We want a cordless robotic pool cleaner for people with a small family pool who won't pay for a big corded robot. You drop it in, it cleans the floor on its own, and you lift it out and tip out the dirt without tools. Think flat floors up to 40 m², up to 3 m deep, 5 to 35 °C, chlorine and full sun, so IP68 at that depth. It has to find its own way back from walls and run 90 minutes on a charge. It should hold at least 3.5 L of debris (payload 4.5 kg with the water in it) and catch sand down to 0.2 mm. Someone will fill it with wet sand, so lifting it with 90 N inside mustn't break it. It should let its water out when lifted but keep the dirt.

We sell it under our own brand and have it made under contract, 30,000 a year, at about €55 from the factory gate. It goes in our standard carton, 600 × 420 × 400 mm inside, ready assembled, and stays under 5.5 kg dry. Please use the battery pack we already buy: 7.4 V, 4 Ah, 38 × 38 × 68 mm, 195 g. That means 18 W average draw. Our 8.4 V, 2 A charger has a plug that grips two 3 mm pins, 9 mm apart. It mustn't run out of the water, and a 12 mm test finger mustn't reach anything driven.

The maker is an ordinary small-appliance factory: electronics line, CNC lathes and mills, sheet metal, welding, presses for plastics and rubber, an assembly hall. Around it are the usual suppliers of castings, extrusions, springs, stampings, blown and thermoformed parts, wire goods, motors, seals and fasteners.

The designer's answer:

The pack holds 7.4 × 4 = 29.6 Wh, which at 18 W lasts 1.64 h. With a new pack that covers 90 minutes with little to spare, so the pump has to do most of the work alone.

**What pushes it along**

Separate drive motors wouldn't cost much energy: 2.5 N at 0.2 m/s is 0.5 W. They would add two gearmotors, more sealed shafts and their electronics to the cost. So one pump does both jobs. It draws water through the floor, the debris and a filter, and throws it out backwards. The wheels run free.

I set the flow at 71 L/min. Through a mouth of 104 × 24 mm that is 0.47 m/s, enough to lift sand. The nozzle is 32 × 19 mm with two finger guards in it, about 560 mm² clear, so the jet leaves at 2.1 m/s and pushes with 1.18 kg/s × 2.1 m/s = 2.5 N.

To come back from a wall, the motor could reverse and a valve pick a second nozzle. That needs a reversing driver, something to sense the wall, and straight blades that waste power. I turn the whole pump instead. The nozzle lies 45 mm beside the turret's axis, so the jet always tries to turn it with 2.5 × 45 = 112 N mm. A finger on a side vane bears on a stop on the cover and prevents that. The stop pushes back with 112/127 = 0.9 N about 10 mm below the vane's pin, a moment of 9 N mm that wants to raise the vane. At 0.2 m/s the water's drag holds it down with roughly 15 N mm. At the wall the drag ends, the vane rises, the finger slips off, and the turret turns half a turn to the opposite stop. Below about 0.15 m/s it would let go early, and each run starts from rest. Whether the finger holds until the cleaner is up to speed has to be worked out; if it doesn't, the vane must grow or the finger bear nearer the pin's height. This also needs tests with a low battery.

To cover the floor, the runs must not repeat. The rear axle swings about a vertical pivot 60 mm off the middle. Drag on the wheels lays it against a cam going ahead and against a straight seat going astern. At 4° and 288 mm wheelbase the arc's radius is 288/tan 4° = 4.1 m; the cam can reduce the swing to 1.4°.

**One wet swivel and no wet wires**

With the battery in the body, its leads would have to cross an endlessly turning joint under water. So motor, battery and boards all live in the sealed turret. Stacking the battery on the motor would bring the height to about 398 mm of the carton's 400. Side by side, the top of the switch is at 342 mm.

A 550 motor at 4,100 rpm drives the impeller through 16 and 59 teeth, giving 1,112 rpm. At its rating that delivers 0.027 × 3.69 × 0.95 = 0.095 N m; I expect the impeller to take 0.096, so the motor has no margin in continuous running. Stalled it gives 0.42 N m. The 60 mm impeller's tips run at 3.5 m/s, which makes about 6 kPa when the flow is blocked.

The 6 mm shaft runs in two 696 bearings and leaves through two lip seals with grease between them. Under their lips sand would wear plain 316, which has only about 200 HV. So the ground shaft is case-hardened with carbon below 500 °C, to about 1,000 HV and 20 µm deep, then polished. At that heat no chromium carbides form, so it still stands chlorine. The bearings sit in different mouldings, so both seats are bored after moulding and two dowels hold them in line. At 3 m the water presses on the turret's base with 30 kPa × 0.0199 m² = 0.6 kN. Hence glass-filled PP with twelve radial ribs, and a face O-ring that the water helps to close.

The turret weighs less than the water it displaces and lifts with about 7 N. Under water it rolls on 18 acetal balls beneath the cover's collar; dry, it rests on an acetal ring. I estimate 32 N mm of friction against the jet's 112.

**Keeping it down, keeping the dirt in**

Two stainless bars of 25 × 120 × 15 mm lie low at the sides. They weigh 0.71 kg, or 6 N under water, and should leave the cleaner about 3.9 N heavy. It needs that: the thrust acts 172 mm above the floor, 430 N mm of tipping, against 3.9 × 144 = 560 N mm on the wheels. Every 100 mL of trapped air would need another 115 g of steel, so six vents empty the hood. At each end a hinged panel with three fins is there to steady the course.

A basket round the mouth, 150 mm across and 50 mm high, would have 0.024 m² of mesh. A flat filter over the whole chamber has about 0.09 m², so the water passes it at 13 mm/s. Clogged, it takes 6 kPa × 0.09 m², some 540 N, so deep ribs stand behind the mesh and eight props in the cover back them.

The axle tunnels divide the chamber into a basin and two pockets. Each pocket gets one drain and the basin two, all behind 180 µm mesh. Snap hooks would leave gaps of 0.2 to 0.4 mm beside them, wide enough for sand, so the drain plates are glued in all round with silicone. They are ASA like the tub, since silicone doesn't stick to PP, and the tub lies upside down until the bead has set. Their mesh is stainless, glued on round its edge with the same silicone; PP mesh wouldn't weld to ASA. Wet sand pushes on a plate with some 4 N, which 880 mm² of bond hold easily. A ribbed flap shuts the mouth when the pump stops. In front, a soft finned roller on a rocking frame stirs leaves and meets the wall first.

**Materials and making**

At 30,000 a year moulds pay. A thermoformed tub would have cheaper tools, but no bosses, hinge lugs or axle seats. The stiff plastics are injection moulded, mostly with 2.5 mm walls. Most of the outside is ASA for the sun, filter frame and wheels are PP, and most sliding pieces are acetal. Soft mouldings are TPE or silicone. Axles, cold-headed pins and pump shaft are 316 stainless against chlorine. Motor, pack, bearings, seals, mesh and screws are bought.

All wires stay in the turret. One harness joins the top board to the control board, with a loop that lets the housing be lifted 100 mm. The turret is closed first, then the impeller and casing go on from below. It drops into the cover's collar and the bottom plate is screwed to its neck. Tub and running gear are built apart; the filter is laid in, and two latches hold the cover. The owner opens those by hand. The swivel's rings slip out for changing once the bottom plate is off.

**Check against the brief**

- Carton: met, 522 × 364 × 342 mm over roller, latch grips and switch.
- Dry mass under 5.5 kg: I budget 4.3 kg, but the pieces may add up to 4.85 kg. To be weighed.
- 90 minutes at 18 W: not shown. A new pack gives 98 minutes if the draw is as expected, but one that has lost 9% of its capacity falls short. The pump must draw less to leave room for that; to be tested at 5 °C and with an aged pack.
- 40 m²: in 90 minutes the mouth sweeps 0.104 × 0.2 × 5,400 = 112 m², 2.8 times the floor. The pattern is to be tested.
- Coming back from walls: not shown while the vane's hold at the start of a run is open.
- Debris: met on paper, about 4.3 L against 3.5 L; the 4.5 kg payload to be tested with it.
- Sand of 0.2 mm: met on paper. The 180 µm mesh in filter and drains stops it, and silicone fills the gap round each drain plate: a bead 1.5 mm thick has 1.8 mm² of section, the gap 0.2 × 2.4 = 0.5 mm². That the bead and the filter's rim let no sand by, and that the bond lasts in chlorine, is to be tested.
- Lifting with 90 N of sand: 4.85 × 9.81 + 90 = 138 N on the handle, then through swivel, cover and latches. To be tested.
- IP68 at 3 m, 5 to 35 °C, chlorine and sun: to be tested.
- Draining: to be tested; some 0.3 L stays if it is held level. Whether the mouth's flap keeps the dirt in with sand on its seat is to be tested too.
- Out of water: the motor runs only with both sensing contacts wet. That a film of water left between them doesn't keep it running is to be tested.
- Test finger: met for the impeller, the gaps before it are under 10 mm. Missed for the turret: it turns within reach, with the jet's 0.11 N m. That is 0.9 N once it rests on a stop, but it strikes harder as it swings round; how hard is to be tested. A cage round it would hinder the jet: can you accept that it can be touched?
- Pack, charging pins and emptying without tools: met. The cradle is 38.6 mm square for the pack's 38, the pins are 3 mm thick and 9 mm apart, and the latches open by hand. The charger plug's body must fit a well of 20 × 12 mm; to be tested.
- €55: not costed. The shaft's grinding and hardening lie outside the maker's shops and the suppliers you list, and have yet to be placed and priced. One motor, free wheels and no navigation sensors serve it.

The trade-off I accept is a rear end that meets the wall without a roller. The motor at its full rating stays open: the impeller must take less or the motor be stronger, and its heat in the sealed turret in water of 35 °C has to be worked out. I can't accept a leak at the shaft: water getting in could set the lithium pack on fire. Its hard skin is thin, so that skin and lips last in sandy water is to be tested.

The model that follows has no guard round the turret. Please don't release it until the vane's hold and the motor's load, heat and running time are settled, the shaft has kept sandy water out on test and you have accepted, knowing how hard it strikes, that the turret can be touched.

design.py (build123d, millimetres) builds the pieces and their assembly, and ends with product, the parts list, where each made piece names the folder of its shop programs. Its other words: bodies: what moves as one, the first standing still; joins: how the copies of a body hold; joints: a tree, each at 0 in the pose drawn; after: joints that move first; holds_by: the pair that keeps a setting, or hand, or load; flexible: thin and springy; stops: copies that meet at the end of a range; couples: gears, screws, belts and cables; rolls: how it runs on the floor; springs: their two ends; cables: drawn only; order: each copy with the way it comes from, and how far; show: about six seconds of the product at work; comes_out: pulls right out; along: threaded on before the wire is fixed; limbs: a latch, tab or flap that bends as part of its piece; carries: the load of its use; yearly: how many are made in a year; spec: the ratings, loads, sizes and flows of such a product; drives: what moves each axis; tools: tool points with their payload. Part 1 of 3:

FILE: design.py
"""Cordless jet-driven pool floor cleaner. The nose points to -y; the turret turns about z through the origin."""
import math
from bisect import bisect
from functools import cache

from build123d import *


WALL = 2.5
CORNER_R, ROOT_R, GLAND_R = 1.2, 0.8, 0.5  # inside corners of the mouldings: between walls, at the roots of ribs, and beside the housing's O-ring
SHUT_OFF = 4  # degrees that the edge of a window leans where one half of a mould shuts on the other
CUT = Mode.SUBTRACT
SIDES = (-1, 1)
CORNERS = [(a, b) for a in SIDES for b in SIDES]
PILOT, CLEAR, BOSS, HEAD_ROOM = 2.4, 3.3, 6.5, 6.4  # for the 2.9 screws in plastic

# Running gear
WHEEL_D, WHEEL_W, WHEEL_X, AXLE_Y = 110, 42, 155, 144
AXLE_Z = WHEEL_D / 2
TREAD_BLOCKS, TYRE_SEAT_R, RIM_R, WHEEL_LUGS, DISC_Z, DISC_T = 26, 50, 47.5, 3, 10, 2
HUB_IN, HUB_OUT, BUTTON_Y, DISC_GROOVE = -34, 4, -5.5, (20, 2.2)  # the groove's radius and depth
AXLE_D, AXLE_END, CLIP_GROOVE_D, CLIP_GROOVE_W, WAIST_D, WAIST_L = 8, 163.5, 6, 0.8, 7, 20  # grooves for DIN 6799 size 6
CLIP_X, INNER_CLIP_X = WHEEL_X + HUB_OUT + 2, WHEEL_X + HUB_IN - 2 - CLIP_GROOVE_W
# The rear axle swings about a pivot on its own line, beside the middle, so that the jet's yaw has no lever on it. The water's drag on its wheels,
# 0.1 to 0.25 N at 60 mm against 1 N mm of friction, holds it on the adjuster going ahead (an arc) and on its seat's edge going astern (straight).
SKEW, PIVOT_X, PIVOT_D, PIVOT_DEPTH = 4, -60, 10.2, 8
KEEPER_X, KEEPER_PITCH, KEEPER_Z, KEEPER_T = 88, 36, 50.7, 3.6
ADJUSTER_AT, ADJUSTER_D, ADJUSTER_THROW = (PIVOT_X + 75, AXLE_Y + 14.8, 56.5), 14.4, 1.7

# Body: a quarter of the plan outline, and the cover's heights along it
SIDE_LINE = [(170, 0), (170, 30), (169.5, 56), (167, 82), (161, 108), (152, 138), (140, 171), (126, 200), (113, 219)]
END_LINE = [(113, 219), (104, 224), (88, 229), (63, 235), (32, 237), (0, 237.5)]
#            y, height of the hood, its half width, its crown, slope of the facet beside it
HOOD_ROWS = [(0, 157, 90, 5, 0.5), (50, 156, 90, 4.5, 0.48), (85, 152, 89, 3.5, 0.46), (132, 140, 85, 2, 0.44), (188, 119, 75, 1, 0.46), (211, 108, 69, 1, 0.54), (236, 95, 63, 1, 0.66), (270, 76, 55, 1, 0.7)]
#            y, height of the wheel arch, x where it starts to fall toward the hood
ARCH_ROWS = [(0, 20, 120), (45, 56, 120), (58, 73, 120), (69, 83, 120), (82, 96, 120), (93, 109, 122), (107, 120, 125), (122, 127, 128), (138, 130, 129), (155, 130, 127), (171, 126, 122), (186, 118, 117), (200, 107, 112), (210, 95, 108), (218, 82, 104), (226, 66, 100), (270, 20, 100)]
FLANK_X, FLANK_Z, FLANK_SLOPE = 170, 76, 1.42
FLOOR_Z, END_FLOOR_Z, SEAM_GAP = 16, 26, 0.3
WELL_R, WELL_X, WELL_STEP_X = 66.5, 120, 127
TUNNEL_HALF, TUNNEL_Z, TUNNEL_LEAN = 24, 66, 8
RIM_Z, CHAMBER = 82, (116.5, 205, 36)
MESH_T, GRID_X, GRID_Y, GRID_H = 0.3, (-64, 0, 64), (-140, -64, 0, 64, 140), 12  # the filter's ribs stand downstream of its mesh
MESH_Z = RIM_Z + WALL - MESH_T
PROP_Z = MESH_Z + MESH_T + GRID_H + 0.3  # the cover's props back the ribs against the pump's 6 kPa
RECESS_Y, RECESS_LEAN, RECESS_TOP = 191, 15, 71
MOUTH, MOUTH_TOP, LIP_Z, GATE_Y = (52, 12), 34, 14, -24
FLAP, FLAP_T, STRIP_Y, STRIP_T, STRIP_SCREWS = (58, -17, 25), 1, 20, 2.5, (-44, 0, 44)
SPIGOT, SQUEEZED = 5.6, 0.8  # screws through soft pieces bear on spigots, which leave them this share of their thickness
FLAP_RIBS, FLAP_RIB_PITCH, FLAP_RIB_H = 9, 12, 4  # of the inlet flap
DRAIN_Z, BASIN_DRAIN_Z, DRAIN_WINDOW = 44, 33, (54, -13, 24.5)
DRAIN_MESH, DRAIN_MESH_Y, DRAIN_SLOTS, DRAIN_SLOT, DRAIN_PITCH = (100, 26), 2, 10, (7.2, 21), 9.7
BLADE_AT, BLADE_TURN, BLADE_L, BLADE_PITCH = (82, 62), 58, 90, 60
SKID_AT = (102, 198)
BALLAST_X, BALLAST_Z, BALLAST, BALLAST_PITCH = 136, 29, (25, 120, 15), 80  # outweighs the lift of the sealed turret, so that the robot sinks upright
LATCH_HALF, LATCH_PIN, LATCH_LUG_Y, POCKET_X, POCKET_Z, CATCH = 37, (151, 20.5), 28, 138, 75.5, (154, 91.5)
HOOK_DEPTH, HOOK_ROOT, HOOK_LIFT = 2, (168.6, 73.7), 7  # the nose catches deeper than four mouldings scatter (0.9), and the bowed latch springs as far; a finger lifts it
NOSE_LUG_X, NOSE_PIN_X, NOSE_PIN, NOSE_SWING = 28.7, 42.4, (-243.5, 70.5), 4  # the roller follows the floor through so many degrees each way
NOSE_LUG_TOP = [(-234.8, 86), (NOSE_PIN[0] - 4, NOSE_PIN[1] + 3.5)]
FLOAT, FLOAT_AT, WING_HALF, WING_PIN_X, WING_TAIL = (80, 16, 12), 25, 54, 52.8, (3, -14.5)  # float, pins and keels
WING_HINGE, WING_LUG_X, WING_LEG_X, FIN_PITCH, WING_DROP = (128, 143), 47, 21, 42, 28
HINGE_PIN_D, HINGE_PIN_L, HINGE_PIN_HEAD = 3, 18, (5, 1.2)  # of wings and latches
STOP_SCREW_X, STOP_KEY_X, STOP_SEAT_Z, VENT_X = 101, 112.5, 149.5, 122.2
PLATFORM_R, PLATFORM_Z, COLLAR_R, COLLAR_Z = 76, 158, 44, 145
COLLAR_LEAD_IN = 0.6  # at both mouths, where it also clears the smoothing rings' fillets
HOOD_VENT, PLATFORM_VENT, GROOVE_X, GROOVE_Y = (2.5, 29, 78), (5, 45, 45), 8, (176, 195)  # vents: diameter, x, y

# Roller
ROLLER_AT, ROLLER_R, ROLLER_HALF, ROLLER_FINS, ROLLER_TWIST = (-258, 26), 26, 77, 10, 28
ROLLER_SHAFT_D, ROLLER_SHAFT_L = 6, 190
BEAM_AT, BEAM_R, BEAM_HALF, ARM_CUP = (-249, 53), 11, 108, 13
ROLLER_GAP, RELIEF_WALL, RELIEF_R = 1.5, 3.5, 3  # the cross tube is cut away over the fins, so that grit passes; its wall is thicker there, and runs round into the ends
RELIEF_Z = ROLLER_AT[1] + ROLLER_R + ROLLER_GAP - BEAM_AT[1]
PIN_SLIT, PIN_SHANK, PIN_FLATS = 2.4, 12, 3  # a roller pin's closed shank reaches into its lug and takes the knocks of the pool's wall; only its tip is slit
ARM_L = math.dist(ROLLER_AT, BEAM_AT)
ARM_LEAN = math.degrees(math.atan2(BEAM_AT[0] - ROLLER_AT[0], BEAM_AT[1] - ROLLER_AT[1]))

# Turret
TURRET_R, CASING_Z, BAND_Z, DECK_Z = 85, 159.6, 174, 184
UNDER_DECK = DECK_Z - WALL
# Under water the sealed turret lifts with 7 N, and rolls on balls under the collar; dry, it rests on the upper smoothing ring.
RING_T, RING_L, BALL_D, BALLS, BALL_R, CAGE_T, SWIVEL_PLAY = CASING_Z - PLATFORM_Z, 6, 5, 18, 46.2, 4.5, 0.3
NECK_R, NECK_Z, PLATE_R = 41, COLLAR_Z - RING_T - SWIVEL_PLAY - BALL_D, 51
EYE_R, NOZZLE_X, NOZZLE_END, TONGUE_R = 21, (-61, -29), 80, 0.7  # nozzle of 32 x 19
HOUSING_SCREW_R, CASING_SCREW_R, PLATE_SCREW_R, CASING_SEAT_Z, DECK_RIBS, PLATE_T = 73, 72, 33, 166, 12, 3
#               z, front, rear, half width
TURRET_ROWS = [(186, -81, 60, 60), (215, -78, 59.5, 56), (245, -69, 59, 52), (275, -54, 58.5, 47), (300, -31, 58, 42), (326, 6, 57.5, 35)]
SHOULDER_AT, SHOULDER_LINE = (-6, 182), [(0, 52), (30, 51.5), (50, 48), (64, 41), (75, 29), (81, 14), (82.5, 0)]
SHOULDER_BLEND, LAND_Z, LAND_Y, SPINE_HALF = 12, 322, 26, 19
SPINE_LINE = [(-86.5, 178), (-85, 196), (-81.8, 216), (-74.5, 247), (-60.5, 280), (-41, 304), (-14, 321), (17, 333), (45, 339)]
SPINE_BEVEL = [-4, -1, 2.5, 4.5, 5, 4.5, 3.5, 2.5]  # its width at the line's points, from the second on
HANDLE_OUTSIDE = [(26.3, 335.3), (45, 339), (75, 337), (103, 326), (128, 311), (152, 293), (162, 275), (154, 249), (128, 221), (101, 203), (82, 196)]
HANDLE_INSIDE = [(58, 322.3), (83, 317), (107, 305), (132, 289), (142, 276), (129, 255), (105, 235), (80, 220), (57, 214)]
HANDLE_RIBS = [((88, 315), (94, 331)), ((120, 297), (130, 310)), ((142, 275), (162, 275)), ((121, 248), (138, 230)), ((94, 228), (107, 206))]
HANDLE_HALF, HANDLE_FLARE, HANDLE_WALL = 21, 0.002, 2.8
HANDLE_SCREWS = [(34.5, 329, -1), (152, 275, 1), (73, 205, 1)]  # y, z, the side of the head
SLIDER_Y, SLIDER_TRAVEL, SLIDER_ROOF, SLIDER_NECK = 53.5, 9.5, 335.3, 5
SLIDER_RECESS, HANDLE_SLOT = (8.5, 40, 63, 337.3), (107, 236.5, 36)  # half width, from, to, floor; y, z, slant
MAGNET, SPRING_D, SPRING_WIRE, SPRING_L = (6, 4), 5.5, 0.5, 7
PORT_Y, PORT_Z, PORT_PITCH, ANCHOR_Z, ANCHOR_OUT = -12, 310, 9, 261, 74
CAP_LINE = [(-67.6, 265), (-60.5, 280), (-52, 292.3), (-41, 304), (-28, 313.7), (-14, 321), (-1, 326.6), (4, 328.5)]
SENSOR_AT, LENS_AT, REED_Y = (10, 11, 327), (0, 18, 331), 34
CONTACT_D, CONTACT_HEAD, CONTACT_CORD = 4, (7.4, 1.3), 1.2
GLAND, GLAND_MOUTH = (5.8, 1.8), (6.6, 18)  # it squeezes a greased O-ring 4 x 1.2 to 0.9; its lead-in (diameter, degrees) is wider than the free ring, as in ISO 3601-2
GLAND_DEPTH = GLAND[1] + (GLAND_MOUTH[0] - GLAND[0]) / 2 / math.tan(math.radians(GLAND_MOUTH[1]))
CONTACT_THREAD, PRONG = (2, 0.4, 4.6, 5.6), (3, 6)  # M2: diameter, pitch, tapped and drilled depth; the prong that the charger's plug grips
CONTACTS = [*((s * SENSOR_AT[0], *SENSOR_AT[1:]) for s in SIDES), *((s * PORT_PITCH / 2, PORT_Y, PORT_Z) for s in SIDES)]
VANE_AT, VANE_LEAN, VANE_SWING, VANE_HUB, VANE_BOSS_X = (5.7, BAND_Z), 53, 62, (-129.5, -99), -98.6
VANE_EDGE = [(-127, 100), (-120.5, 122), (-102, 142), (-78, 151), (-55, 152), (-46, 143)]
VANE_INNER = [(-46, 143), (-51, 105), (-56, 74), (-63, 60), (-74, 48), (-83, 35), (-88, 22)]
FINGER_W, FINGER_L = 4.4, 11.6  # it reaches 3.7 behind a stop's horn, and lets go when the vane has risen 44 degrees
VANE_PIN_D, VANE_PIN_L, VANE_PIN_HEAD = 5, 44, (8.5, 2)
SEAL_R, SEAL_CORD, SEAL_GLAND = 79.5, 3, (3.8, 2.25)  # O-ring 158 x 3 of 50 Shore A, a face seal that the screws and the water squeeze by 25%
PRY_NOTCHES, CASING_NOTCHES, CASING_SLOTS, CASING_ARCH = (45, 135, 225, 270, 315), (35, 85, 165, 215, 265, 325), (213, 270, 327), 229  # degrees round the turret

# Pump drive
MODULE, PINION_TEETH, GEAR_TEETH, GEAR_Z, GEAR_W = 0.8, 16, 59, 200, 6
GEAR_RIB = (14, 1.5)  # a ring under the gear's web, which stiffens it and takes the gate: radius, width
MOTOR_Y = -MODULE * (PINION_TEETH + GEAR_TEETH) / 2
MOTOR_Z, MOTOR_D, MOTOR_L, MOTOR_HOLES, MOTOR_SHAFT = 212, 36, 57, 25, 3.175  # size 550
SHAFT_D, SHAFT_Z, SHAFT_L, SHAFT_KNURL = 6, 168, 46, (32, 39)  # the gear sits on the knurl
STUB_D, SHAFT_FLAT, LEAD_IN = 5, (4.4, 12.5), 15  # the impeller's stub and its flat pass inside the seals' lips, which a cone of so many degrees then opens
SEAT_D, TRACK_D, TRACK_L = SHAFT_D + 0.004, SHAFT_D - 0.02, 24  # the bearings' seats are k5; the seals' track lets the lower bearing pass
TRACK_FROM = SHAFT_FLAT[1] + (TRACK_D - STUB_D) / 2 / math.tan(math.radians(LEAD_IN))
LIP_SEAL, LIP_SEAT_D = (14, 4), 13.8  # two seals 6 x 14 x 4, with grease packed between their lips
SHAFT_THREAD = (2.5, 0.45, 7.5, 9.5)  # M2.5: diameter, pitch, tapped and drilled depth
BEARING_Z, BEARING_D, BEARING_W, BEARING_FLOAT = (192.5, 208.5), 15, 5, 0.3  # 696, stainless; the lower one floats in a seat bored to H7
UPPER_SEAT_D = BEARING_D - 0.02  # N7
IMPELLER_R, IMPELLER_BLADES, BLADE_SWEEP = 30, 6, 56
POSTS = [(a * 33, b * 20) for a, b in CORNERS]
DOWELS, DOWEL, DOWEL_DEPTH, DOWEL_BOSS = [(s * 30, 0) for s in SIDES], (3, 10), 6, 2  # reamed in one set-up with each bearing's seat, they hold the two seats in line
DOWEL_TIGHT, DOWEL_FREE, DOWEL_DRILL, DOWEL_CORE = DOWEL[0] - 0.03, DOWEL[0] + 0.02, DOWEL[0] - 0.2, DOWEL[0] - 0.8
BATTERY, BATTERY_AT = (38, 38, 68), (0, 14, 217)
BOARD, BOARD_AT, BOARD_HOLES = (54, 56, 1.6), (0, 39, 243), [(a * 22, b * 14 - 8) for a, b in CORNERS]
PAD, PAD_T, PAD_SQUEEZED, REED, REED_PITCH, LAMP_PITCH = (34, 12), 6, 4.2, (4, 18, 3.5), 15.24, 2.54
TOP_Z, TOP_PLUG_Y = 302.5, -20  # the top board's upper face, on which the four pins stand, and its socket
TOP_OUTLINE = [(12, -25), (13.5, -23.5), (13.5, 14), (6, 19), (6, 43.5), (4.5, 45)]
#          JST sockets on the board's top edge: x and y of pin 1 on the board, pitch, height of the wires over the board
SOCKETS = {"battery": (2, 14.6, 3.96, 4.3), "motor": (-19.5, 14.6, 3.96, 4.3), "top board": (23, 18.8, 2.5, 3.5)}
SMALL_SCREW, SHORT_SCREW, LONG_SCREW = (2.2, 6.5), (2.9, 9.5), (2.9, 13)


# ---------------------------------------------------------------- shapes that many pieces use

def slope(degrees):
    return math.tan(math.radians(degrees))


def peg(d, z0, z1, x=0, y=0, draft=0.6):
    """A round boss or core pin, d across at z0, that narrows toward z1."""
    plane = Plane((x, y, z0), z_dir=(0, 0, z1 - z0))
    tip = d / 2 - abs(z1 - z0) * slope(draft)
    return Solid.make_cone(d / 2, tip, abs(z1 - z0), plane) if draft else Solid.make_cylinder(d / 2, abs(z1 - z0), plane)


def ring(points, r=0):
    """A closed outline through points, with round corners."""
    wire = Wire.make_polygon(points)
    return wire.fillet_2d(r, wire.vertices()) if r else wire


def pad(x0, x1, y0, y1, z0, z1, r=0, draft=0.6):
    """A rib, pad or pocket that has these sizes at z0 and narrows toward z1."""
    (x0, x1), (y0, y1) = sorted((x0, x1)), sorted((y0, y1))
    steps = ((z0, 0), (z1, abs(z1 - z0) * slope(draft)))
    return Solid.make_loft([ring([(x0 + e, y0 + e, z), (x1 - e, y0 + e, z), (x1 - e, y1 - e, z), (x0 + e, y1 - e, z)], r and r - e) for z, e in steps], True)


def round_corner(wire, at, radius):
    return wire.fillet_2d(radius, wire.vertices().sort_by_distance(at)[:1])


def turned(points):
    """A solid of revolution about z from its (r, z) outline; a third number rounds that corner."""
    wire = ring([(r, 0, z) for r, z, *_ in points])
    for r, z, radius in (point for point in points if len(point) == 3):
        wire = round_corner(wire, (r, 0, z), radius)
    return Solid.revolve(Face(wire), 360, Axis.Z)


def inside_corners(part, where=lambda x, y, z: True):
    """The edges along which two faces meet in a sharp inside corner; where picks them by their middle, on either side of x = 0 and y = 0."""
    sides, found = {}, []
    for face in part.faces():
        for edge in face.edges():
            sides.setdefault(edge, []).append(face)
    for edge, faces in sides.items():
        middle = edge @ 0.5
        if len(faces) == 2 and where(abs(middle.X), abs(middle.Y), middle.Z):
            first, second = (face.normal_at(middle) for face in faces)
            if first.cross(second).dot(edge % 0.5) < -0.7:
                found.append(edge)
    return found


def outline(runs, place):
    """A closed outline from runs: a single point is a corner, a list of points a smooth curve. place puts each in space."""
    runs = [[Vector(place(*p)) for p in (run if isinstance(run, list) else [run])] for run in runs]
    edges = []
    for run, after in zip(runs, runs[1:] + runs[:1]):
        if len(run) > 1:
            edges.append(Edge.make_spline(run))
        if (run[-1] - after[0]).length > 1e-6:
            edges.append(Edge.make_line(run[-1], after[0]))
    return Wire(edges)


def along_x(runs, x0, x1):
    """A (y, z) outline drawn out from x0 to x1."""
    return Solid.extrude(Face(outline(runs, lambda y, z: (x0, y, z))), (x1 - x0, 0, 0))


def along_y(runs, y0, y1):
    """An (x, z) outline drawn out from y0 to y1."""
    return Solid.extrude(Face(outline(runs, lambda x, z: (x, y0, z))), (0, y1 - y0, 0))


def fin(runs, x, thickness):
    """A plate with this (y, z) outline about x; thickness(y, z) gives it its draft."""
    return Solid.make_loft([outline(runs, lambda y, z: (x + s * thickness(y, z) / 2, y, z)) for s in SIDES], True)


def inset(points, by):
    """An open line of points, moved to its left."""
    out = []
    for k, (x, y) in enumerate(points):
        (ax, ay), (bx, by_) = points[max(k - 1, 0)], points[min(k + 1, len(points) - 1)]
        length = math.hypot(bx - ax, by_ - ay)
        out.append((x - by * (by_ - ay) / length, y + by * (bx - ax) / length))
    return out


def polar(r, degrees):
    return r * math.cos(math.radians(degrees)), r * math.sin(math.radians(degrees))


def across(side, y=0, z=0):
    """The place whose z axis points along +x or -x, through (y, z)."""
    return Location(Plane((0, y, z), x_dir=(0, side, 0), z_dir=(side, 0, 0)))


def lengthwise(side, x=0, z=0):
    """The place whose z axis points along +y or -y, through (x, z)."""
    return Location(Plane((x, 0, z), x_dir=(-side, 0, 0), z_dir=(0, side, 0)))


def octagon(flats, z0, z1, draft=0.6):
    """An eight-sided boss or socket, so wide across its flats at z0, that narrows toward z1."""
    square = pad(-flats / 2, flats / 2, -flats / 2, flats / 2, z0, z1, 0, draft)
    return square & square.rotate(Axis.Z, 45)


def both_ends(*shapes):
    """The shapes, and the same half a turn about z."""
    return [*shapes, *(s.rotate(Axis.Z, 180) for s in shapes)]


def four_corners(*shapes):
    return both_ends(*shapes, *(s.mirror(Plane.YZ) for s in shapes))


# ---------------------------------------------------------------- cover and tub

def row_at(rows, y):
    """The sizes at y, on a smooth curve through the rows; the body is the same at both ends."""
    y = abs(y)
    k = min(bisect([r[0] for r in rows], y), len(rows) - 1) - 1
    a, b = rows[k], rows[k + 1]
    before, after = rows[k - 1] if k else (-b[0], *b[1:]), rows[min(k + 2, len(rows) - 1)]
    h = b[0] - a[0]
    t = (y - a[0]) / h
    return [(1 + 2 * t) * (1 - t) ** 2 * a[i] + t * t * (3 - 2 * t) * b[i] + h * t * (1 - t) * ((1 - t) * (b[i] - before[i]) / (b[0] - before[0]) - t * (after[i] - a[i]) / (after[0] - a[0])) for i in range(1, len(a))]


def blend(a, b, width):
    """The higher of two surfaces, with a fillet where they are less than width apart."""
    return max(a, b) + max(width - abs(a - b), 0) ** 2 / (4 * width)


def deck(x, y):
    """Height of the cover's outside: hood, facets, flanks and wheel arches."""
    x = abs(x)
    (top, half, crown, fall), (arch, ridge) = row_at(HOOD_ROWS, y), row_at(ARCH_ROWS, y)
    if x <= half:
        return top - crown * (x / half) ** 2
    hull = -blend(-(top - crown - fall * (x - half)), -(FLANK_Z + FLANK_SLOPE * (FLANK_X - x)), 9)
    return blend(blend(hull, arch - 0.75 * blend(ridge - x, 0, 9), 5), 52, 12)


def under(x, y, depth):
    """Height of the surface that lies depth inside the cover's outside."""
    return deck(x, y) - depth * math.hypot(1, (deck(x + 3, y) - deck(x - 3, y)) / 6, (deck(x, y + 3) - deck(x, y - 3)) / 6)


@cache
def below_deck(depth=0):
    """All that lies under the cover's outside, or depth further in."""
    sections = []
    for y in range(-264, 265, 8):
        half = row_at(HOOD_ROWS, y)[1]
        hood = [half * k / 3 for k in range(-3, 4)]
        side = [half + (200 - half) * k / 18 for k in range(19)]
        curves = [[Vector(x, y, under(x, y, depth)) for x in xs] for xs in ([-x for x in side[::-1]], hood, side)]
        corners = [curves[2][-1], Vector(200, y, -20), Vector(-200, y, -20), curves[0][0]]
        sections.append(Wire([*(Edge.make_spline(c, parameters=list(range(len(c)))) for c in curves), *(Edge.make_line(a, b) for a, b in zip(corners, corners[1:]))]))
    return Solid.make_loft(sections)


def plan(z, side_in, end_in, tuck=0):
    """The body's outline at height z, drawn in at the sides and at the ends, and by tuck between the wheels."""
    side = [(x, -y) for x, y in SIDE_LINE[:0:-1]] + SIDE_LINE
    end = END_LINE + [(-x, y) for x, y in END_LINE[-2::-1]]
    runs = [side, end, [(-x, -y) for x, y in side], [(-x, -y) for x, y in end]]
    return outline(runs, lambda x, y: (x * (1 - side_in / SIDE_LINE[0][0]) - math.copysign(tuck * (x / SIDE_LINE[0][0]) ** 6, x), y * (1 - end_in / END_LINE[-1][1]), z))


def tub_hull(wall=0):
    """The tub's outside, which tucks in toward the floor, or the room a wall further in."""
    tuck = lambda z: 12.5 * (max(105 - z, 0) / 90) ** 2.4
    lean = lambda z: (90 - z) * slope(0.9)
    return Solid.make_loft([plan(z, 0.2 * tuck(z) + lean(z) + 1.07 * wall, 0.3 * tuck(z) + lean(z) + 1.07 * wall, 0.8 * tuck(z)) for z in range(10, 151, 20)])


def chamber(out, z0, z1, draft):
    """A prism on the debris chamber's outline, out further outside at z0, that narrows toward z1."""
    def rim(z, e):
        x, y, c = CHAMBER[0] + e, CHAMBER[1] + e, CHAMBER[2] + 0.6 * e
        return ring([(x, c - y, z), (x, y - c, z), (x - c, y, z), (c - x, y, z), (-x, y - c, z), (-x, c - y, z), (c - x, -y, z), (x - c, -y, z)], 14 + e)
    return Solid.make_loft([rim(z0, out), rim(z1, out - abs(z1 - z0) * slope(draft))], True)


def latch_pocket(wall=0):
    """The finger pocket in the cover's flank, or the shell round it."""
    return pad(POCKET_X - wall, 200, -LATCH_HALF - 0.6 - wall, LATCH_HALF + 0.6 + wall, POCKET_Z - wall, 150, 3 + wall, -1)


def wing_recess(wall=0):
    """Plan of the shallow recess that a wing lies in."""
    return Solid.make_loft([ring([(-58 - e, 111 - e, z), (58 + e, 111 - e, z), (49 + e, 215 + e, z), (-49 - e, 215 + e, z)], 9 + e) for z, e in ((95, wall - 0.5), (150, wall + 0.5))], True)


def wing_wells(wall=0):
    """Wells for a wing's float, legs and keels; a keel's tail ends the lift at the step in its well."""
    (y, z), (ahead, down) = WING_HINGE, WING_TAIL
    slot = lambda x, y0, y1, floor: [pad(s * x - 2 - wall, s * x + 2 + wall, y0 - wall, y1 + wall, floor - wall, 150, 0.5 + wall, -0.6) for s in SIDES]
    return [pad(-45 - wall, 45 + wall, 134 - wall, 166 + wall, 110 - wall, 150, 2 + wall, -1), *slot(WING_LEG_X, 146, 200, 88),
            *slot(FIN_PITCH, y - 9.5, y + ahead, z + down - 1), *slot(FIN_PITCH, y, y + 9, z + down + 3.7)]


def nose_notch(wall=0):
    return pad(-15 - wall, 15 + wall, 221 - wall, 232.5 + wall, 92 - wall, 120, 1.5 + wall, -6)


def prop():
    with BuildPart() as cross:
        add([pad(-a, a, -b, b, PROP_Z, PLATFORM_Z, 0, -0.5) for a, b in ((5, 0.6), (0.6, 5))])
        fillet(inside_corners(cross.part), ROOT_R)
    return cross.part


@cache
def make_cover():
    sunk = 1.6  # depth of the wings' recesses
    with BuildPart() as room:
        add(below_deck(WALL))
        add(peg(2 * (PLATFORM_R - WALL), 140, PLATFORM_Z - WALL, draft=8))
        add(both_ends(*(wing_recess(WALL) - below_deck(WALL + sunk)).solids()), mode=CUT)
        add(both_ends(latch_pocket(WALL), nose_notch(2), *wing_wells(2)), mode=CUT)
        add(chamber(3.4, RIM_Z + WALL, 160, -0.6) - chamber(1.6, RIM_Z + WALL - 1, 161, 0.6), mode=CUT)  # rib that clamps the filter
        add(peg(2 * (COLLAR_R + WALL), COLLAR_Z, 160, draft=-1), mode=CUT)
        add(both_ends(peg(BOSS, 137, 155, STOP_SCREW_X, draft=-0.6)), mode=CUT)
        # props over the filter's ribs, under the platform and under the floats' wells
        with Locations([(x, 0) for x in GRID_X if x] + [(0, y) for y in GRID_Y[1::2]]):
            add(prop(), mode=CUT)
        add(four_corners(pad(FIN_PITCH - 0.9, FIN_PITCH + 0.9, GRID_Y[-1] - 6, GRID_Y[-1] + 6, PROP_Z, 109, 0, -0.6)), mode=CUT)
    with BuildPart() as cover:
        add(below_deck())
        add(Solid.make_loft([plan(60, -1.0, -1.0), plan(165, 0.2, 0.2)], True), mode=Mode.INTERSECT)
        add(peg(2 * PLATFORM_R, 142, PLATFORM_Z, draft=8))
        add(both_ends(*(wing_recess() - below_deck(sunk)).solids()), mode=CUT)
        add(room.part, mode=CUT)
        add(both_ends(latch_pocket(), nose_notch(), *wing_wells()), mode=CUT)
        add(both_ends(pad(164.5, 200, -LATCH_HALF - 0.6, LATCH_HALF + 0.6, 64, 77, 0, 0)), mode=CUT)
        # under the skin and round the platform; the slots of the wings' legs and the latches' pockets leave no room for the radius
        corners = inside_corners(cover.part, lambda x, y, z: z > COLLAR_Z + 5 or RIM_Z + 7 < z < under(x, y, WALL - 0.3) and not 211 < y < 217.5)
        fillet([edge for edge in corners if edge.length > 20], ROOT_R)
        wide, low, high = COLLAR_R + COLLAR_LEAD_IN, COLLAR_Z + COLLAR_LEAD_IN, PLATFORM_Z - COLLAR_LEAD_IN
        add(turned([(0, COLLAR_Z - 1), (wide + 1, COLLAR_Z - 1), (COLLAR_R, low), (COLLAR_R + 0.12, high), (wide + 1, PLATFORM_Z + 1), (0, PLATFORM_Z + 1)]), mode=CUT)
        x, z = CATCH
        add(both_ends(along_y([(x - 1.5, POCKET_Z - 1), (x + 1.5, POCKET_Z - 1), (x + 1.2, z - 1), (x - 0.2, z), (x - 1.2, z)], -26, 26) & pad(x - 9, x + 9, -25, 25, POCKET_Z - 2, z + 1)))  # ridge for the latch
        add(both_ends(pad(-8, 8, 226, 228.2, 91, 95.5)))  # rib for the clip-on brush
        y, z = WING_HINGE
        for s in SIDES:
            add(both_ends(fin([(y - 3.9, 136.5), [(y - 3.3, z), (y - 2.3, z + 2.3), (y, z + 3.3), (y + 2.3, z + 2.3), (y + 3.3, z)], (y + 3.9, 136.5)], s * WING_LUG_X, lambda _, h: 4 - (h - z) * 0.03)))
            add(both_ends(across(s, y, z) * peg(HINGE_PIN_D + 0.3, WING_LUG_X - 3, WING_LUG_X + 3, draft=0)), mode=CUT)
        # boss and key of each stop, and the vent under it that lets the air out of the flanks
        add(both_ends(peg(BOSS, 143, STOP_SEAT_Z, STOP_SCREW_X), pad(STOP_KEY_X - 4, STOP_KEY_X + 4, -3.75, 3.75, 137, 149, 0, 1.15) - below_deck(1)))
        add(both_ends(peg(PILOT, STOP_SEAT_Z, 139, STOP_SCREW_X), pad(STOP_KEY_X - 2, STOP_KEY_X + 2, -1.7, 1.7, 136, 147), peg(2.5, 131, 138, VENT_X, draft=0)), mode=CUT)
        # vents that let the air out of the hood as the robot is lowered
        (d, x, y), (wide, at_x, at_y) = HOOD_VENT, PLATFORM_VENT
        add([*four_corners(peg(d, 160, COLLAR_Z, x, y, 0)), *both_ends(peg(wide, 160, COLLAR_Z + 5, at_x, at_y, 0))], mode=CUT)
        (y0, z0), (y1, z1) = ((y, under(GROOVE_X, y, sunk)) for y in GROOVE_Y)
        add(four_corners(along_x([(y0, z0 + 2), (y0, z0 - 1), (y1, z1 + 0.2), (y1, z1 + 2)], GROOVE_X - 0.8, GROOVE_X + 0.8)), mode=CUT)  # grooves under the wings
    return cover.part


def wheel_well(wall=0):
    """The room for a wheel, or the shell round it. Its inner wall steps out to make the ledge that the filter lies on."""
    r, flare, step = WELL_R + wall, 9, RIM_Z - WALL + wall
    a, b = polar(r, flare)
    foot = a + (AXLE_Z + b) * slope(flare)
    arch = Wire([Edge.make_three_point_arc((100, AXLE_Y + a, AXLE_Z + b), (100, AXLE_Y, AXLE_Z + r), (100, AXLE_Y - a, AXLE_Z + b)),
                 *Wire.make_polygon([(100, AXLE_Y - a, AXLE_Z + b), (100, AXLE_Y - foot, 0), (100, AXLE_Y + foot, 0), (100, AXLE_Y + a, AXLE_Z + b)], False).edges()])
    return (Solid.extrude(Face(arch), (100, 0, 0)) & pad(WELL_X - 1 - wall, 190, 50, 250, -1, 130, 0, 0.8)) - pad(100, WELL_STEP_X - wall, 40, 184 - wall, step, 135, 0, -0.8)


def underside(wall=0):
    """Floor, axle tunnels, nose recesses, latch recesses and wheel wells: what is cut from under the tub, or the shell round it."""
    a, b, top = AXLE_Y - TUNNEL_HALF - wall, AXLE_Y + TUNNEL_HALF + wall, TUNNEL_Z + wall
    half = [(a - (TUNNEL_Z - FLOOR_Z) * slope(TUNNEL_LEAN) + wall * slope(TUNNEL_LEAN), FLOOR_Z + wall), (a + wall * slope(TUNNEL_LEAN), top), (b, top), (b + 1.2, END_FLOOR_Z + wall), (260, END_FLOOR_Z + wall), (260, -2)]
    floor = along_x([*half, *((-y, z) for y, z in half[::-1])], -195, 195)
    back = lambda z: RECESS_Y + (z - END_FLOOR_Z) * slope(RECESS_LEAN) - wall * 1.04
    recess = Solid.make_loft([ring([(-x, back(z), z), (x, back(z), z), (x + 4, 255, z), (-x - 4, 255, z)]) for x, z in ((88 + wall * 1.2, 20), (60 + wall * 0.6, RECESS_TOP + wall))], True)
    latch = Solid.make_loft([ring([(x - wall, -h, z), (195, -h, z), (195, h, z), (x - wall, h, z)]) for x, z, h in ((152.5, 14, LATCH_HALF + 1.5 + wall), (161, 45, LATCH_HALF + 1.1 + wall), (165, 80, LATCH_HALF + 0.6 + wall))], True)
    channel = pad(LATCH_PIN[0] - 5.5 - wall, LATCH_PIN[0] + 3.2 + wall * 3, -90, 90, 10, 25.5 + wall, 0, 1.5)
    knuckles = pad(LATCH_PIN[0], 165, -LATCH_HALF - 1.3 - wall, LATCH_HALF + 1.3 + wall, 10, 25.5 + wall)
    return [floor, *both_ends(recess, latch, channel, knuckles), *four_corners(wheel_well(wall))]


def drain_places():
    """The tunnels part the chamber into a basin and two pockets. Each pocket drains into its end's recess, and the basin into both tunnels,
    so that the robot empties whichever way it hangs. z points out of the wall, y up it."""
    pocket = Pos(0, -RECESS_Y - (DRAIN_Z - END_FLOOR_Z) * slope(RECESS_LEAN), DRAIN_Z) * Rot(90 + RECESS_LEAN, 0, 0)
    basin = Pos(0, TUNNEL_HALF - AXLE_Y + (TUNNEL_Z - BASIN_DRAIN_Z) * slope(TUNNEL_LEAN), BASIN_DRAIN_Z) * Rot(90 + TUNNEL_LEAN, 0, 0)
    return [Rot(0, 0, turn) * place for place in (pocket, basin) for turn in (0, 180)]


def blade_places():
    return [Pos(a * BLADE_AT[0], b * BLADE_AT[1], FLOOR_Z) * Rot(0, 0, a * b * BLADE_TURN + (a < 0) * 180) for a, b in CORNERS]


def takes_radius(x, y, z):
    """The tub's corners are rounded, but for the narrow ones at the chamber's slanted walls, those that the latches fill, and those above the rim."""
    slanted = 73 < x < CHAMBER[0] and 169 < y < 210 or 62 < x < 73 and 200 < y < 210
    filled = x > CATCH[0] + 0.5 and y < LATCH_HALF + 2
    above_rim = x > 100 and y > 200 and z > 100
    return not (slanted or filled or above_rim)


@cache
def make_tub():
    inside = FLOOR_Z + WALL
    with BuildPart() as room:
        add(tub_hull(WALL))
        add(underside(WALL), mode=CUT)
        wall = chamber(2.6, RIM_Z, 12, -0.6) + four_corners(pad(110, 118.4, 160, 174.2, RIM_Z, 20, 0, -0.6))
        add(wall - chamber(0.6, RIM_Z + 1, 11, 0.6), mode=CUT)  # the debris chamber's wall
    with BuildPart() as tub:
        add(tub_hull())
        add(underside(), mode=CUT)
        add(room.part, mode=CUT)
        fillet(inside_corners(tub.part, takes_radius), CORNER_R)
        add(below_deck(WALL + SEAM_GAP), mode=Mode.INTERSECT)
        add(both_ends(latch_pocket(WALL + SEAM_GAP), pad(-18, 18, 230, 240, 91.8, 100)), mode=CUT)  # the rim clears the cover's pockets and notches
        # suction mouth with its lip, its chimney and the bosses of its flap, and the dish that the melt enters by
        x, y = MOUTH
        add(pad(-x - WALL, x + WALL, -y - WALL, y + WALL, FLOOR_Z + 1, MOUTH_TOP, 8, 1))
        add([pad(-x - WALL, x + WALL, -y - WALL, y + WALL, FLOOR_Z + 1, LIP_Z, 8, 1), peg(13, FLOOR_Z + 1, LIP_Z, 0, GATE_Y, 20)])
        add([pad(-x, x, -y, y, LIP_Z - 1, MOUTH_TOP + 1, 5.5, 1), peg(8, inside, LIP_Z + WALL, 0, GATE_Y, 20)], mode=CUT)
        add(pad(STRIP_SCREWS[0], STRIP_SCREWS[-1], STRIP_Y - 1, STRIP_Y + 1, inside - 1, MOUTH_TOP))
        with Locations([(x, STRIP_Y) for x in STRIP_SCREWS]):
            add(peg(BOSS + 0.3, inside - 1, MOUTH_TOP))
            add(peg(PILOT, MOUTH_TOP, MOUTH_TOP - 13), mode=CUT)
        add([place * pad(-DRAIN_WINDOW[0], DRAIN_WINDOW[0], *DRAIN_WINDOW[1:], 1, -3, 3, 0) for place in drain_places()], mode=CUT)
        add(both_ends(pad(-9, 9, END_LINE[-1][1] - 1.3, 250, RECESS_TOP - 1, 86)), mode=CUT)  # seat for the clip-on brush
        # bosses for blades, skids and ballast, and drain holes of the wet corners
        with Locations([place * Pos(s * BLADE_PITCH / 2, 0) for place in blade_places() for s in SIDES]):
            add([peg(BOSS, 1, 10), peg(SPIGOT, 1, -SQUEEZED * WALL, draft=0)])
            add(peg(PILOT, -SQUEEZED * WALL, 8.3), mode=CUT)
        with Locations([(a * SKID_AT[0], b * SKID_AT[1], END_FLOOR_Z) for a, b in CORNERS]):
            add(peg(BOSS, 1, 10))
            add(peg(PILOT, 0, 8.3), mode=CUT)
        with Locations([(a * BALLAST_X, b * BALLAST_PITCH / 2) for a, b in CORNERS]):
            add(peg(8, inside - 1, BALLAST_Z))
            add(peg(2.8, BALLAST_Z, inside, draft=0), mode=CUT)
        add(four_corners(peg(6, FLOOR_Z - 1, inside + 1, 134, 62, 1), peg(5, END_FLOOR_Z - 1, END_FLOOR_Z + 4, 102, 212, 1)), mode=CUT)
        # axle seats: a close notch in front; at the rear, where the pivot carries the weight, room to swing, and an edge on the right that sets the axle straight
        for a, b in CORNERS:
            r, swing = AXLE_D / 2, (abs(a * KEEPER_X - PIVOT_X) + 2) * slope(SKEW)
            ahead, behind, lift = (r + 0.15, r + 0.15, 0) if b < 0 else (r - 0.05, r + swing, 0.3) if a > 0 else (r + swing + 0.3, r + 0.3, 0.3)
            with Locations((a * KEEPER_X, b * AXLE_Y)):
                add(pad(-1.6, 1.6, -KEEPER_PITCH / 2, KEEPER_PITCH / 2, TUNNEL_Z + 1, KEEPER_Z))
                add(pad(-3, 3, -ahead, behind, AXLE_Z + r + lift, KEEPER_Z - 1, 0, -1), mode=CUT)
                with GridLocations(0, KEEPER_PITCH, 1, 2):
                    add(peg(BOSS + 0.3, TUNNEL_Z + 1, KEEPER_Z))
                    add(peg(PILOT, KEEPER_Z, TUNNEL_Z - 2), mode=CUT)
        with Locations([(PIVOT_X, s * AXLE_Y) for s in SIDES]):
            add(peg(PIVOT_D + 2 * WALL, TUNNEL_Z + 1, TUNNEL_Z + PIVOT_DEPTH + WALL))
            add(peg(PIVOT_D + 0.3, TUNNEL_Z, TUNNEL_Z + PIVOT_DEPTH), mode=CUT)
        fillet(inside_corners(tub.part, lambda x, y, z: round(z, 1) in (inside, TUNNEL_Z, TUNNEL_Z + WALL) or round(z, 1) == FLOOR_Z and y < -GATE_Y + 5), ROOT_R)  # roots on the floor and in the tunnels
        x, y, z = ADJUSTER_AT
        add([Pos(x, y) * octagon(7.2, TUNNEL_Z + 1, z), pad(x - 1.1, x + 1.1, y, AXLE_Y + TUNNEL_HALF + 1.5, TUNNEL_Z + 1, z + 2.3)])
        add(peg(PILOT, z, z + 8.5, x, y), mode=CUT)
        # hinge lugs of the latches, and lugs for the roller frame
        x, z = LATCH_PIN
        add(four_corners(pad(x - 6, x + 4, LATCH_LUG_Y - 2.1, LATCH_LUG_Y + 2.1, 26.5, FLOOR_Z + 0.5)))
        add(both_ends(lengthwise(1, x, z) * peg(HINGE_PIN_D + 0.3, -LATCH_HALF, LATCH_HALF, draft=0)), mode=CUT)
        y, z = NOSE_PIN
        for s in SIDES:
            add(fin([*NOSE_LUG_TOP, (y - 3.8, z - 5.2), (-238, z - 5.2), (-234.8, RECESS_TOP + 1)], s * NOSE_LUG_X, lambda _, h: 4 + (h - z) * 0.022))
        add(across(1, y, z) * peg(5.3, -35, 35, draft=0), mode=CUT)
    return tub.part


# ---------------------------------------------------------------- on the cover and the tub

def pin_seat(face, end):
    """The hole that a knurled hinge pin is driven into, from the face that its head lies on."""
    return peg(HINGE_PIN_D - 0.08, face - HINGE_PIN_L - 1, end, draft=0)


@cache
def make_wing():
    """Hinged spoiler with three fins. Its origin is on the hinge; it reaches toward +y and is drawn raised."""
    rise, (ahead, down) = slope(6), WING_TAIL
    top = lambda y: 1.6 + y * rise
    with BuildPart() as wing:
        plate = [ring([(e - WING_HALF, -5 + e, top(-5) - t), (WING_HALF - e, -5 + e, top(-5) - t), (47.5 - e, 87 - e, top(87) - t), (-47.5 + e, 87 - e, top(87) - t)], 4) for t, e in ((2.7, 0), (0, 0.1))]
        add(Solid.make_loft(plate, True))
        for x in (-FIN_PITCH, 0, FIN_PITCH):
            add(fin([(11.5, top(11.5) - 1), [(13, 54), (22, 56), (33, 56.3), (46, 53), (57, 44.5), (69, 30), (84.5, top(84.5) - 0.5)]], x, lambda _, z: 3 - z * 0.021))
        fillet([edge for edge in inside_corners(wing.part) if edge.length > FIN_PITCH], ROOT_R)  # along the fins
        for s in SIDES:
            add(fin([(35.5, top(35.5) - 2), (48, top(48) - 2), (49, -9), (66, -25), (65, -26.5), (45, -22), (36.5, -12)], s * WING_LEG_X, lambda y, z: 2.9 + z * 0.021 - (y - 35) * 0.021))
            add(fin([(-4.6, -1), (-2, down), (ahead - 0.1, down), (ahead, -9.2), (9, -6.8), (24, top(24) - 2), (24, top(24) - 1)], s * FIN_PITCH, lambda _, z: 3 + z * 0.021))  # keel
            add(across(s) * peg(6.6, WING_PIN_X - HINGE_PIN_L - 3, WING_HALF, draft=0))
            add([pad(s * (WING_LUG_X - 2.5), s * (WING_LUG_X + 2.5), -7, 5.5, -5, 5, 0, 0), pad(s * WING_PIN_X, s * (WING_HALF + 1), -7, 3.6, -5, 5, 0, 0)], mode=CUT)
            add(across(s) * pin_seat(WING_PIN_X, WING_HALF), mode=CUT)
    return wing.part


@cache
def make_wing_float():
    # lifts the wing under water
    with BuildPart() as block:
        with BuildSketch():
            RectangleRounded(FLOAT[0], FLOAT[1], 2)
        extrude(amount=FLOAT[2])
    return block.part


def pin_line(d, length, head):
    """(r, z) outline of a headed pin whose head bears at z = 0."""
    r, (wide, high), edge = d / 2, head, d / 10
    return [(0, -length), (r - edge, -length), (r, 1.5 * edge - length), (r, 0), (wide / 2, 0), (wide / 2, high - edge), (wide / 2 - edge, high), (0, high)]


@cache
def make_hinge_pin():
    with BuildPart() as pin:
        with BuildSketch(Plane.XZ):
            Polygon(*pin_line(HINGE_PIN_D, HINGE_PIN_L, HINGE_PIN_HEAD), align=None)
        revolve(axis=Axis.Z)
    return pin.part


@cache
def make_stop():
    """The horn that the vane's finger bears on; drawn where it stands on the +x side of the cover."""
    wide = lambda z: 6.4 - (z - 134) * 0.02
    def body(runs, less=0):
        return Solid.make_loft([outline(runs, lambda x, z: (x, s * (wide(z) - less), z)) for s in SIDES], True)
    with BuildPart() as stop:
        add(body([(88, 130), (121.5, 130), (131.5, 161), [(131.3, 163.5), (129, 165.8), (125.5, 165.7), (123.3, 163.5)], (119.5, 156), (104, 156), (88.3, 154.2)]))
        add(pad(88.5, 123, -10, 10, 130, 156, 0, 1) & Pos(0, 0, 2.2) * below_deck())
        add(below_deck(-0.1), mode=CUT)
        add(body([(106, 129), (106.3, 153.6), (120.8, 153.6), (125.2, 162.4), (127, 163.6), (128.8, 162.4), (128.9, 155), (135, 155), (135, 129)], 2.4), mode=CUT)
        add(body([(90.5, 129), (90.8, 152), (95.4, 152.5), (95.7, 129)], 2.4), mode=CUT)
        add(peg(BOSS + 0.6, 130, STOP_SEAT_Z, STOP_SCREW_X), mode=CUT)
        add([peg(HEAD_ROOM, STOP_SEAT_Z + 2, 160, STOP_SCREW_X, draft=-1), peg(CLEAR, 149, 153, STOP_SCREW_X, draft=0)], mode=CUT)
    return stop.part


@cache
def make_latch():
    """Side latch on the +x side; its origin is on the hinge pin."""
    x, z = LATCH_PIN
    at = lambda points: [(a - x, b - z) for a, b in points]
    half = lambda a: LATCH_HALF - 0.3 - (a + x - 147) * 0.012
    def body(runs, less=0):
        return Solid.make_loft([outline(runs, lambda a, b: (a, s * (half(a) - less), b)) for s in SIDES], True)
    cx, cz = CATCH
    tip = cz - HOOK_DEPTH
    hook = [(cx + 2.3, cz + 2.7), (cx - 8.3, cz + 2.6), (cx - 8.3, cz + 0.3), (cx - 4.8, tip), (cx - 4.3, tip), (cx - 1.25, cz), (cx + 1.7, cz)]
    with BuildPart() as latch:
        add(body([at([(155.8, 16.6), (163.5, 36), (167.6, 55), (169.6, 74)]), *at(hook),
                  at([(167.6, 73.4), (165, 55.3), (161, 36.6), (156.1, 24.7)]), *at([(151, 24.2)]), at([(149.2, 23.7), (147.3, 20.5), (149.2, 17.3)]), *at([(151, 16.8)])]))
        for s in SIDES:
            add(along_y([(0, -5.55), (-2.9, -5.5), (-3.4, -1), (2, -1), (1.5, -3.5)], s * (LATCH_LUG_Y - 10), s * LATCH_LUG_Y))  # heel that ends the swing
            add(across(1, s * LATCH_LUG_Y, 2) * pad(-2.7, 2.7, -9, 9.5, -6, 14, 0, 0), mode=CUT)
        add([lengthwise(s) * pin_seat(LATCH_HALF - 0.3, LATCH_HALF) for s in SIDES] + [across(-1, y) * pad(-4.9, 4.9, -1.8, 2, 5, -3.2, 0, 1) for y in (-11.8, 0, 11.8)], mode=CUT)
        grip = across(1, 0, 62.5 - z)
        add(grip * pad(-31, 31, -6, 6, 167 - x, 182 - x, 2, 2))
        add(grip * pad(-28.5, 28.5, -3.6, 3.6, 163 - x, 179.5 - x, 1, 1), mode=CUT)
        add([pad(171 - x, 178 - x, s * 3, s * 24, 65 - z, 70 - z, 1, 0) for s in SIDES], mode=CUT)
    return latch.part


@cache
def make_filter_frame():
    # its rim embeds the mesh, which lies at z = 0, and suction presses the mesh onto the ribs
    rim = RIM_Z - MESH_Z
    with BuildPart() as frame:
        add(chamber(6, rim, rim + 6.5, 1))
        add(chamber(4, MESH_T, rim + 7, -1), mode=CUT)
        add([chamber(0.2, rim + 1, rim - 4, 1), chamber(0.8, 0, MESH_T + 1.1, 3)])
        add(chamber(-2, rim, rim - 5, -1), mode=CUT)
        add(chamber(-6, rim - 1, 4, 0), mode=CUT)
        x, y = CHAMBER[:2]
        add([pad(-x, x, at - 1.1, at + 1.1, MESH_T, MESH_T + GRID_H, 0, 1) for at in GRID_Y])
        add([pad(at - 1.1, at + 1.1, -y, y, MESH_T, MESH_T + GRID_H, 0, 1) for at in GRID_X])
        add(make_filter_mesh(), mode=CUT)
    return frame.part


@cache
def make_filter_mesh():
    with BuildPart() as mesh:
        add(chamber(-0.5, 0, MESH_T, 0))
    return mesh.part


@cache
def make_flap():
    # non-return flap of a drain
    with BuildPart() as flap:
        with BuildSketch():
            with Locations((0, (FLAP[1] + FLAP[2]) / 2)):
                RectangleRounded(2 * FLAP[0], FLAP[2] - FLAP[1], 3)
            with Locations([(x, STRIP_Y) for x in STRIP_SCREWS]):
                Circle(SPIGOT / 2 + 0.1, mode=CUT)
        extrude(amount=FLAP_T)
    return flap.part


@cache
def make_inlet_flap():
    # its ribs bridge the mouth under the water of a lifted robot, and it bends only at its root
    first, last = FLAP[1] + 2, MOUTH[1] - 1
    with BuildPart() as flap:
        add(make_flap())
        with GridLocations(FLAP_RIB_PITCH, 0, FLAP_RIBS, 1):
            add(fin([(first, 0.5), (last, 0.5), (last - 3, FLAP_T + FLAP_RIB_H), (first + 4, FLAP_T + FLAP_RIB_H)], 0, lambda _, z: 2.1 - z * 0.04))
    return flap.part


@cache
def make_flap_strip():
    # clamps a flap along its root
    with BuildPart() as strip:
        with BuildSketch():
            RectangleRounded(2 * FLAP[0], 9, 3)
        extrude(amount=STRIP_T)
        with Locations([(x, 0) for x in STRIP_SCREWS]):
            add(peg(SPIGOT, 1, -SQUEEZED * FLAP_T, draft=0))
            add(peg(CLEAR, -FLAP_T, STRIP_T, draft=0), mode=CUT)
    return strip.part

@cache
def make_drain_plate():
    # grid in a window of the tub, which backs the drain's mesh and seats its flap; it lies on the wall at z = 0
    x, y0, y1 = DRAIN_WINDOW
    with BuildPart() as plate:
        add(pad(-FLAP[0], FLAP[0], FLAP[1] + 0.5, FLAP[2] + 1, 0, 2, 3, 0))
        add(pad(-x + 0.2, x - 0.2, y0 + 0.2, y1 - 0.2, 0, -2.4, 3))
        add(pad(-x + 1.8, x - 1.8, y0 + 1.8, y1 - 1.8, 0, -3, 1.4, -0.6), mode=CUT)
        with Locations((0, DRAIN_MESH_Y)), GridLocations(DRAIN_PITCH, 0, DRAIN_SLOTS, 1):
            Box(*DRAIN_SLOT, 6, mode=CUT)
        with Locations([(at, STRIP_Y) for at in STRIP_SCREWS]):
            add(peg(BOSS, 1, -10))
            add(peg(PILOT, 2, -8.5), mode=CUT)
    return plate.part


@cache
def make_drain_mesh():
    # as fine as the filter, and glued all round to the plate's inner face
    with BuildPart() as mesh:
        with BuildSketch():
            with Locations((0, DRAIN_MESH_Y)):
                RectangleRounded(*DRAIN_MESH, 2)
        extrude(amount=-MESH_T)
    return mesh.part


@cache
def make_blade():
    # soft blade that sweeps debris toward the mouth
    with BuildPart() as blade:
        add(pad(-BLADE_L / 2, BLADE_L / 2, -8, 5, 0, -WALL, 2, 0))
        add(pad(-BLADE_L / 2 + 2, BLADE_L / 2 - 2, -7.5, -5.3, -1, 2 - FLOOR_Z, 0, 2))
        with GridLocations(BLADE_PITCH, 0, 2, 1):
            add(peg(SPIGOT + 0.2, 1, -3, draft=0), mode=CUT)
    return blade.part


@cache
def make_skid():
    # lets the tub slide over a main drain or a fold of the liner
    with BuildPart() as skid:
        with BuildSketch(Plane.XZ):
            with BuildLine():
                Polyline((3.4, -6.5), (HEAD_ROOM / 2, -WALL), (CLEAR / 2, -WALL), (CLEAR / 2, 0), (9, 0), (8.9, -1))
                ThreePointArc((8.9, -1), (7.3, -4.2), (4.5, -6.5))
                Line((4.5, -6.5), (3.4, -6.5))
            make_face()
        revolve(axis=Axis.Z)
    return skid.part


@cache
def make_ballast():
    with BuildPart() as bar:
        Box(*BALLAST, align=(Align.CENTER, Align.CENTER, Align.MIN))
        with GridLocations(0, BALLAST_PITCH, 1, 2):
            Hole(2)
    return bar.part


# ---------------------------------------------------------------- running gear; a wheel's z points outward, its y up

@cache
def make_tyre():
    half, r = WHEEL_W / 2 - 1.5, WHEEL_D / 2
    with BuildPart() as tyre:
        with BuildSketch(Plane.XZ):
            with BuildLine():
                Polyline((r - 2.6, half), (TYRE_SEAT_R - 0.35, half), (TYRE_SEAT_R - 0.75, -half), (r - 2.6, -half))  # stretched onto the rim
                ThreePointArc((r - 2.6, -half), (r, 0), (r - 2.6, half))
            make_face()
        revolve(axis=Axis.Z)
        groove = [(r - 3.3, half + 1), (r - 2.1, 10), (r - 2, 3), (r + 1, 3), (r + 1, half + 1)]
        with PolarLocations(0, TREAD_BLOCKS, 4):  # the pits at the grooves' ends are shallow enough to strip from the mould
            add([along_y(groove, -1, 1), pad(r - 2, r + 1, -1, 2.2, 0, 3, 0, 0), along_y([(r - 3.3, -half - 1), (r - 1.9, -10), (r - 1.2, -2), (r + 1, -2), (r + 1, -half - 1)], 2.2, 4)], mode=CUT)
    return tyre.part


def wheel_lug(grow, z0, z1, draft):
    """The V that the rim makes toward the hub."""
    def vee(z, e):
        return ring([(RIM_R + 0.9, -9 - e, z), (RIM_R + 0.9, 9 + e, z), (RIM_R - 9 - e, 1 + e / 2, z), (RIM_R - 9 - e, -1 - e / 2, z)])
    return Solid.make_loft([vee(z0, grow), vee(z1, grow - abs(z1 - z0) * slope(draft))], True)


@cache
def make_wheel():
    half, bore = WHEEL_W / 2, AXLE_D / 2 + 0.15
    with BuildPart() as wheel:
        with BuildSketch(Plane.XZ):
            Polygon((bore, HUB_OUT), (bore + 0.4, HUB_IN), (6.6, HUB_IN), (7.1, HUB_OUT - WALL), (RIM_R, HUB_OUT - WALL), (RIM_R + 0.3, 1.5 - half), (TYRE_SEAT_R - 0.5, 1.5 - half), (TYRE_SEAT_R, 3 - half), (TYRE_SEAT_R - 0.2, 3.4 - half), (TYRE_SEAT_R + 0.2, half - 1.5),
                    (52.2, half - 1.5), (52.1, half), (RIM_R + 1.5, half), (RIM_R, DISC_Z + DISC_T + 2), (RIM_R - 0.5, DISC_Z + DISC_T + 0.6), (RIM_R, DISC_Z + DISC_T + 0.1), (RIM_R, DISC_Z), (RIM_R - 1.2, DISC_Z), (RIM_R - 1.3, HUB_OUT), align=None)
        revolve(axis=Axis.Z)
        with PolarLocations(0, WHEEL_LUGS, 90):
            add(wheel_lug(0, HUB_OUT - 1, half - 0.4, 1))
            add(Solid.make_loft([ring([(RIM_R - 1.6 - e, -4.8 + 2 * e, z), (RIM_R - 1.6 - e, 4.8 - 2 * e, z), (RIM_R - 6.8 + e, 0.7 - e / 2, z), (RIM_R - 6.8 + e, e / 2 - 0.7, z)]) for z, e in ((0, 0), (half - 2.4, 0.3))], True), mode=CUT)
        with PolarLocations(0, 2 * WHEEL_LUGS):
            add(fin([(6, HUB_OUT - 1), (RIM_R + 0.8, HUB_OUT - 1), (RIM_R + 0.8, -8), (6, -22)], 0, lambda _, z: 1.7 + z * 0.02).rotate(Axis.Z, 30))
        with PolarLocations(30, WHEEL_LUGS, 30):
            add(peg(9, HUB_OUT + 1, 0, draft=0), mode=CUT)  # the wheel floods
    return wheel.part


@cache
def make_wheel_disc():
    top, r, (at, deep) = DISC_Z + DISC_T, RIM_R - 0.15, DISC_GROOVE
    def vee(z, e):
        return ring([(-24.5 + e, 38 - e, z), (-2.5 + e / 2, -17 + e, z), (2.5 - e / 2, -17 + e, z), (24.5 - e, 38 - e, z), (20.5 + e / 2, 40.5 - e, z), (3.4 + e / 2, 2 - e, z), (-3.4 - e / 2, 2 - e, z), (-20.5 - e / 2, 40.5 - e, z)])
    def hollow(z, e):
        half = [(1.2 - e, -14.5 + e), (12.4 - e, 13 - e), (10.2 + e, 13 - e), (4.5 + e / 2, 0.2 - e)]
        return ring([(x, y, z) for x, y in half + [(-x, y) for x, y in half[::-1]]])
    with BuildPart() as disc:
        add(turned([(0, DISC_Z), (at - 5, DISC_Z), (at - 3, DISC_Z - deep), (at + 3, DISC_Z - deep), (at + 4.5, DISC_Z), (r, DISC_Z), (r, top), (at + 2.8, top), (at + 1.5, top - deep), (at - 2, top - deep), (at - 4, top), (0, top)]))
        add(Solid.make_loft([vee(DISC_Z - 0.6, 0), vee(top + 7, 0.5)], True))
        add(Solid.make_loft([hollow(DISC_Z - 2.5, 0), hollow(top + 5, 0.2)], True), mode=CUT)
        with PolarLocations(0, WHEEL_LUGS, 90):
            add(wheel_lug(0.2, DISC_Z - 1, top + 1, 0), mode=CUT)
        add([peg(3.5, DISC_Z - 2, top + 1, 0, 8, 0), peg(3, top + 4, top + 8, 0, BUTTON_Y, 0)], mode=CUT)
    return disc.part


@cache
def make_button():
    with BuildPart() as button:
        add(turned([(0, -3), (1.1, -3), (1.4, -2.5), (1.45, 0), (4.4, 0), (4.2, 1), (2.5, 1.7), (0, 1.9)]))
    return button.part


@cache
def make_axle():
    r, groove = AXLE_D / 2, CLIP_GROOVE_D / 2
    neck = lambda d, z0, z1: [(r, z0), (d, z0), (d, z1), (r, z1)]
    end = [*(point for x in (INNER_CLIP_X, CLIP_X) for point in neck(groove, x, x + CLIP_GROOVE_W)), (r, AXLE_END - 0.5), (r - 0.5, AXLE_END), (0, AXLE_END)]
    with BuildPart() as axle:
        with BuildSketch(Plane.XZ):
            Polygon(*((a, -b) for a, b in end[::-1]), *neck(WAIST_D / 2, PIVOT_X - WAIST_L / 2, PIVOT_X + WAIST_L / 2), *end, align=None)
        revolve(axis=Axis.Z)
    return axle.part


@cache
def make_axle_pivot():
    # fork on the axle's waist; its stub turns in the tunnel's roof, and carries the weight on its tip
    top, half, r = TUNNEL_Z + PIVOT_DEPTH - AXLE_Z, WAIST_L / 2 - 0.15, WAIST_D / 2
    with BuildPart() as pivot:
        add(pad(-half, half, -r - 2.1, r + 2.1, r + WALL, -r - 1.4, 1))
        jaw = [(r, r), (r, -2), (r - 0.6, -2), (r - 0.6, -2.7), (r + 0.6, -r - 1.5)]
        add(along_x([*jaw, *((-y, z) for y, z in jaw[::-1])], -12, 12), mode=CUT)
        add(turned([(0, r + 1), (PIVOT_D / 2 + 0.07, r + 1), (PIVOT_D / 2 - 0.07, top - 1), (3.8, top), (0, top)]))
        add(peg(5.6, top + 1, r + WALL), mode=CUT)
    return pivot.part
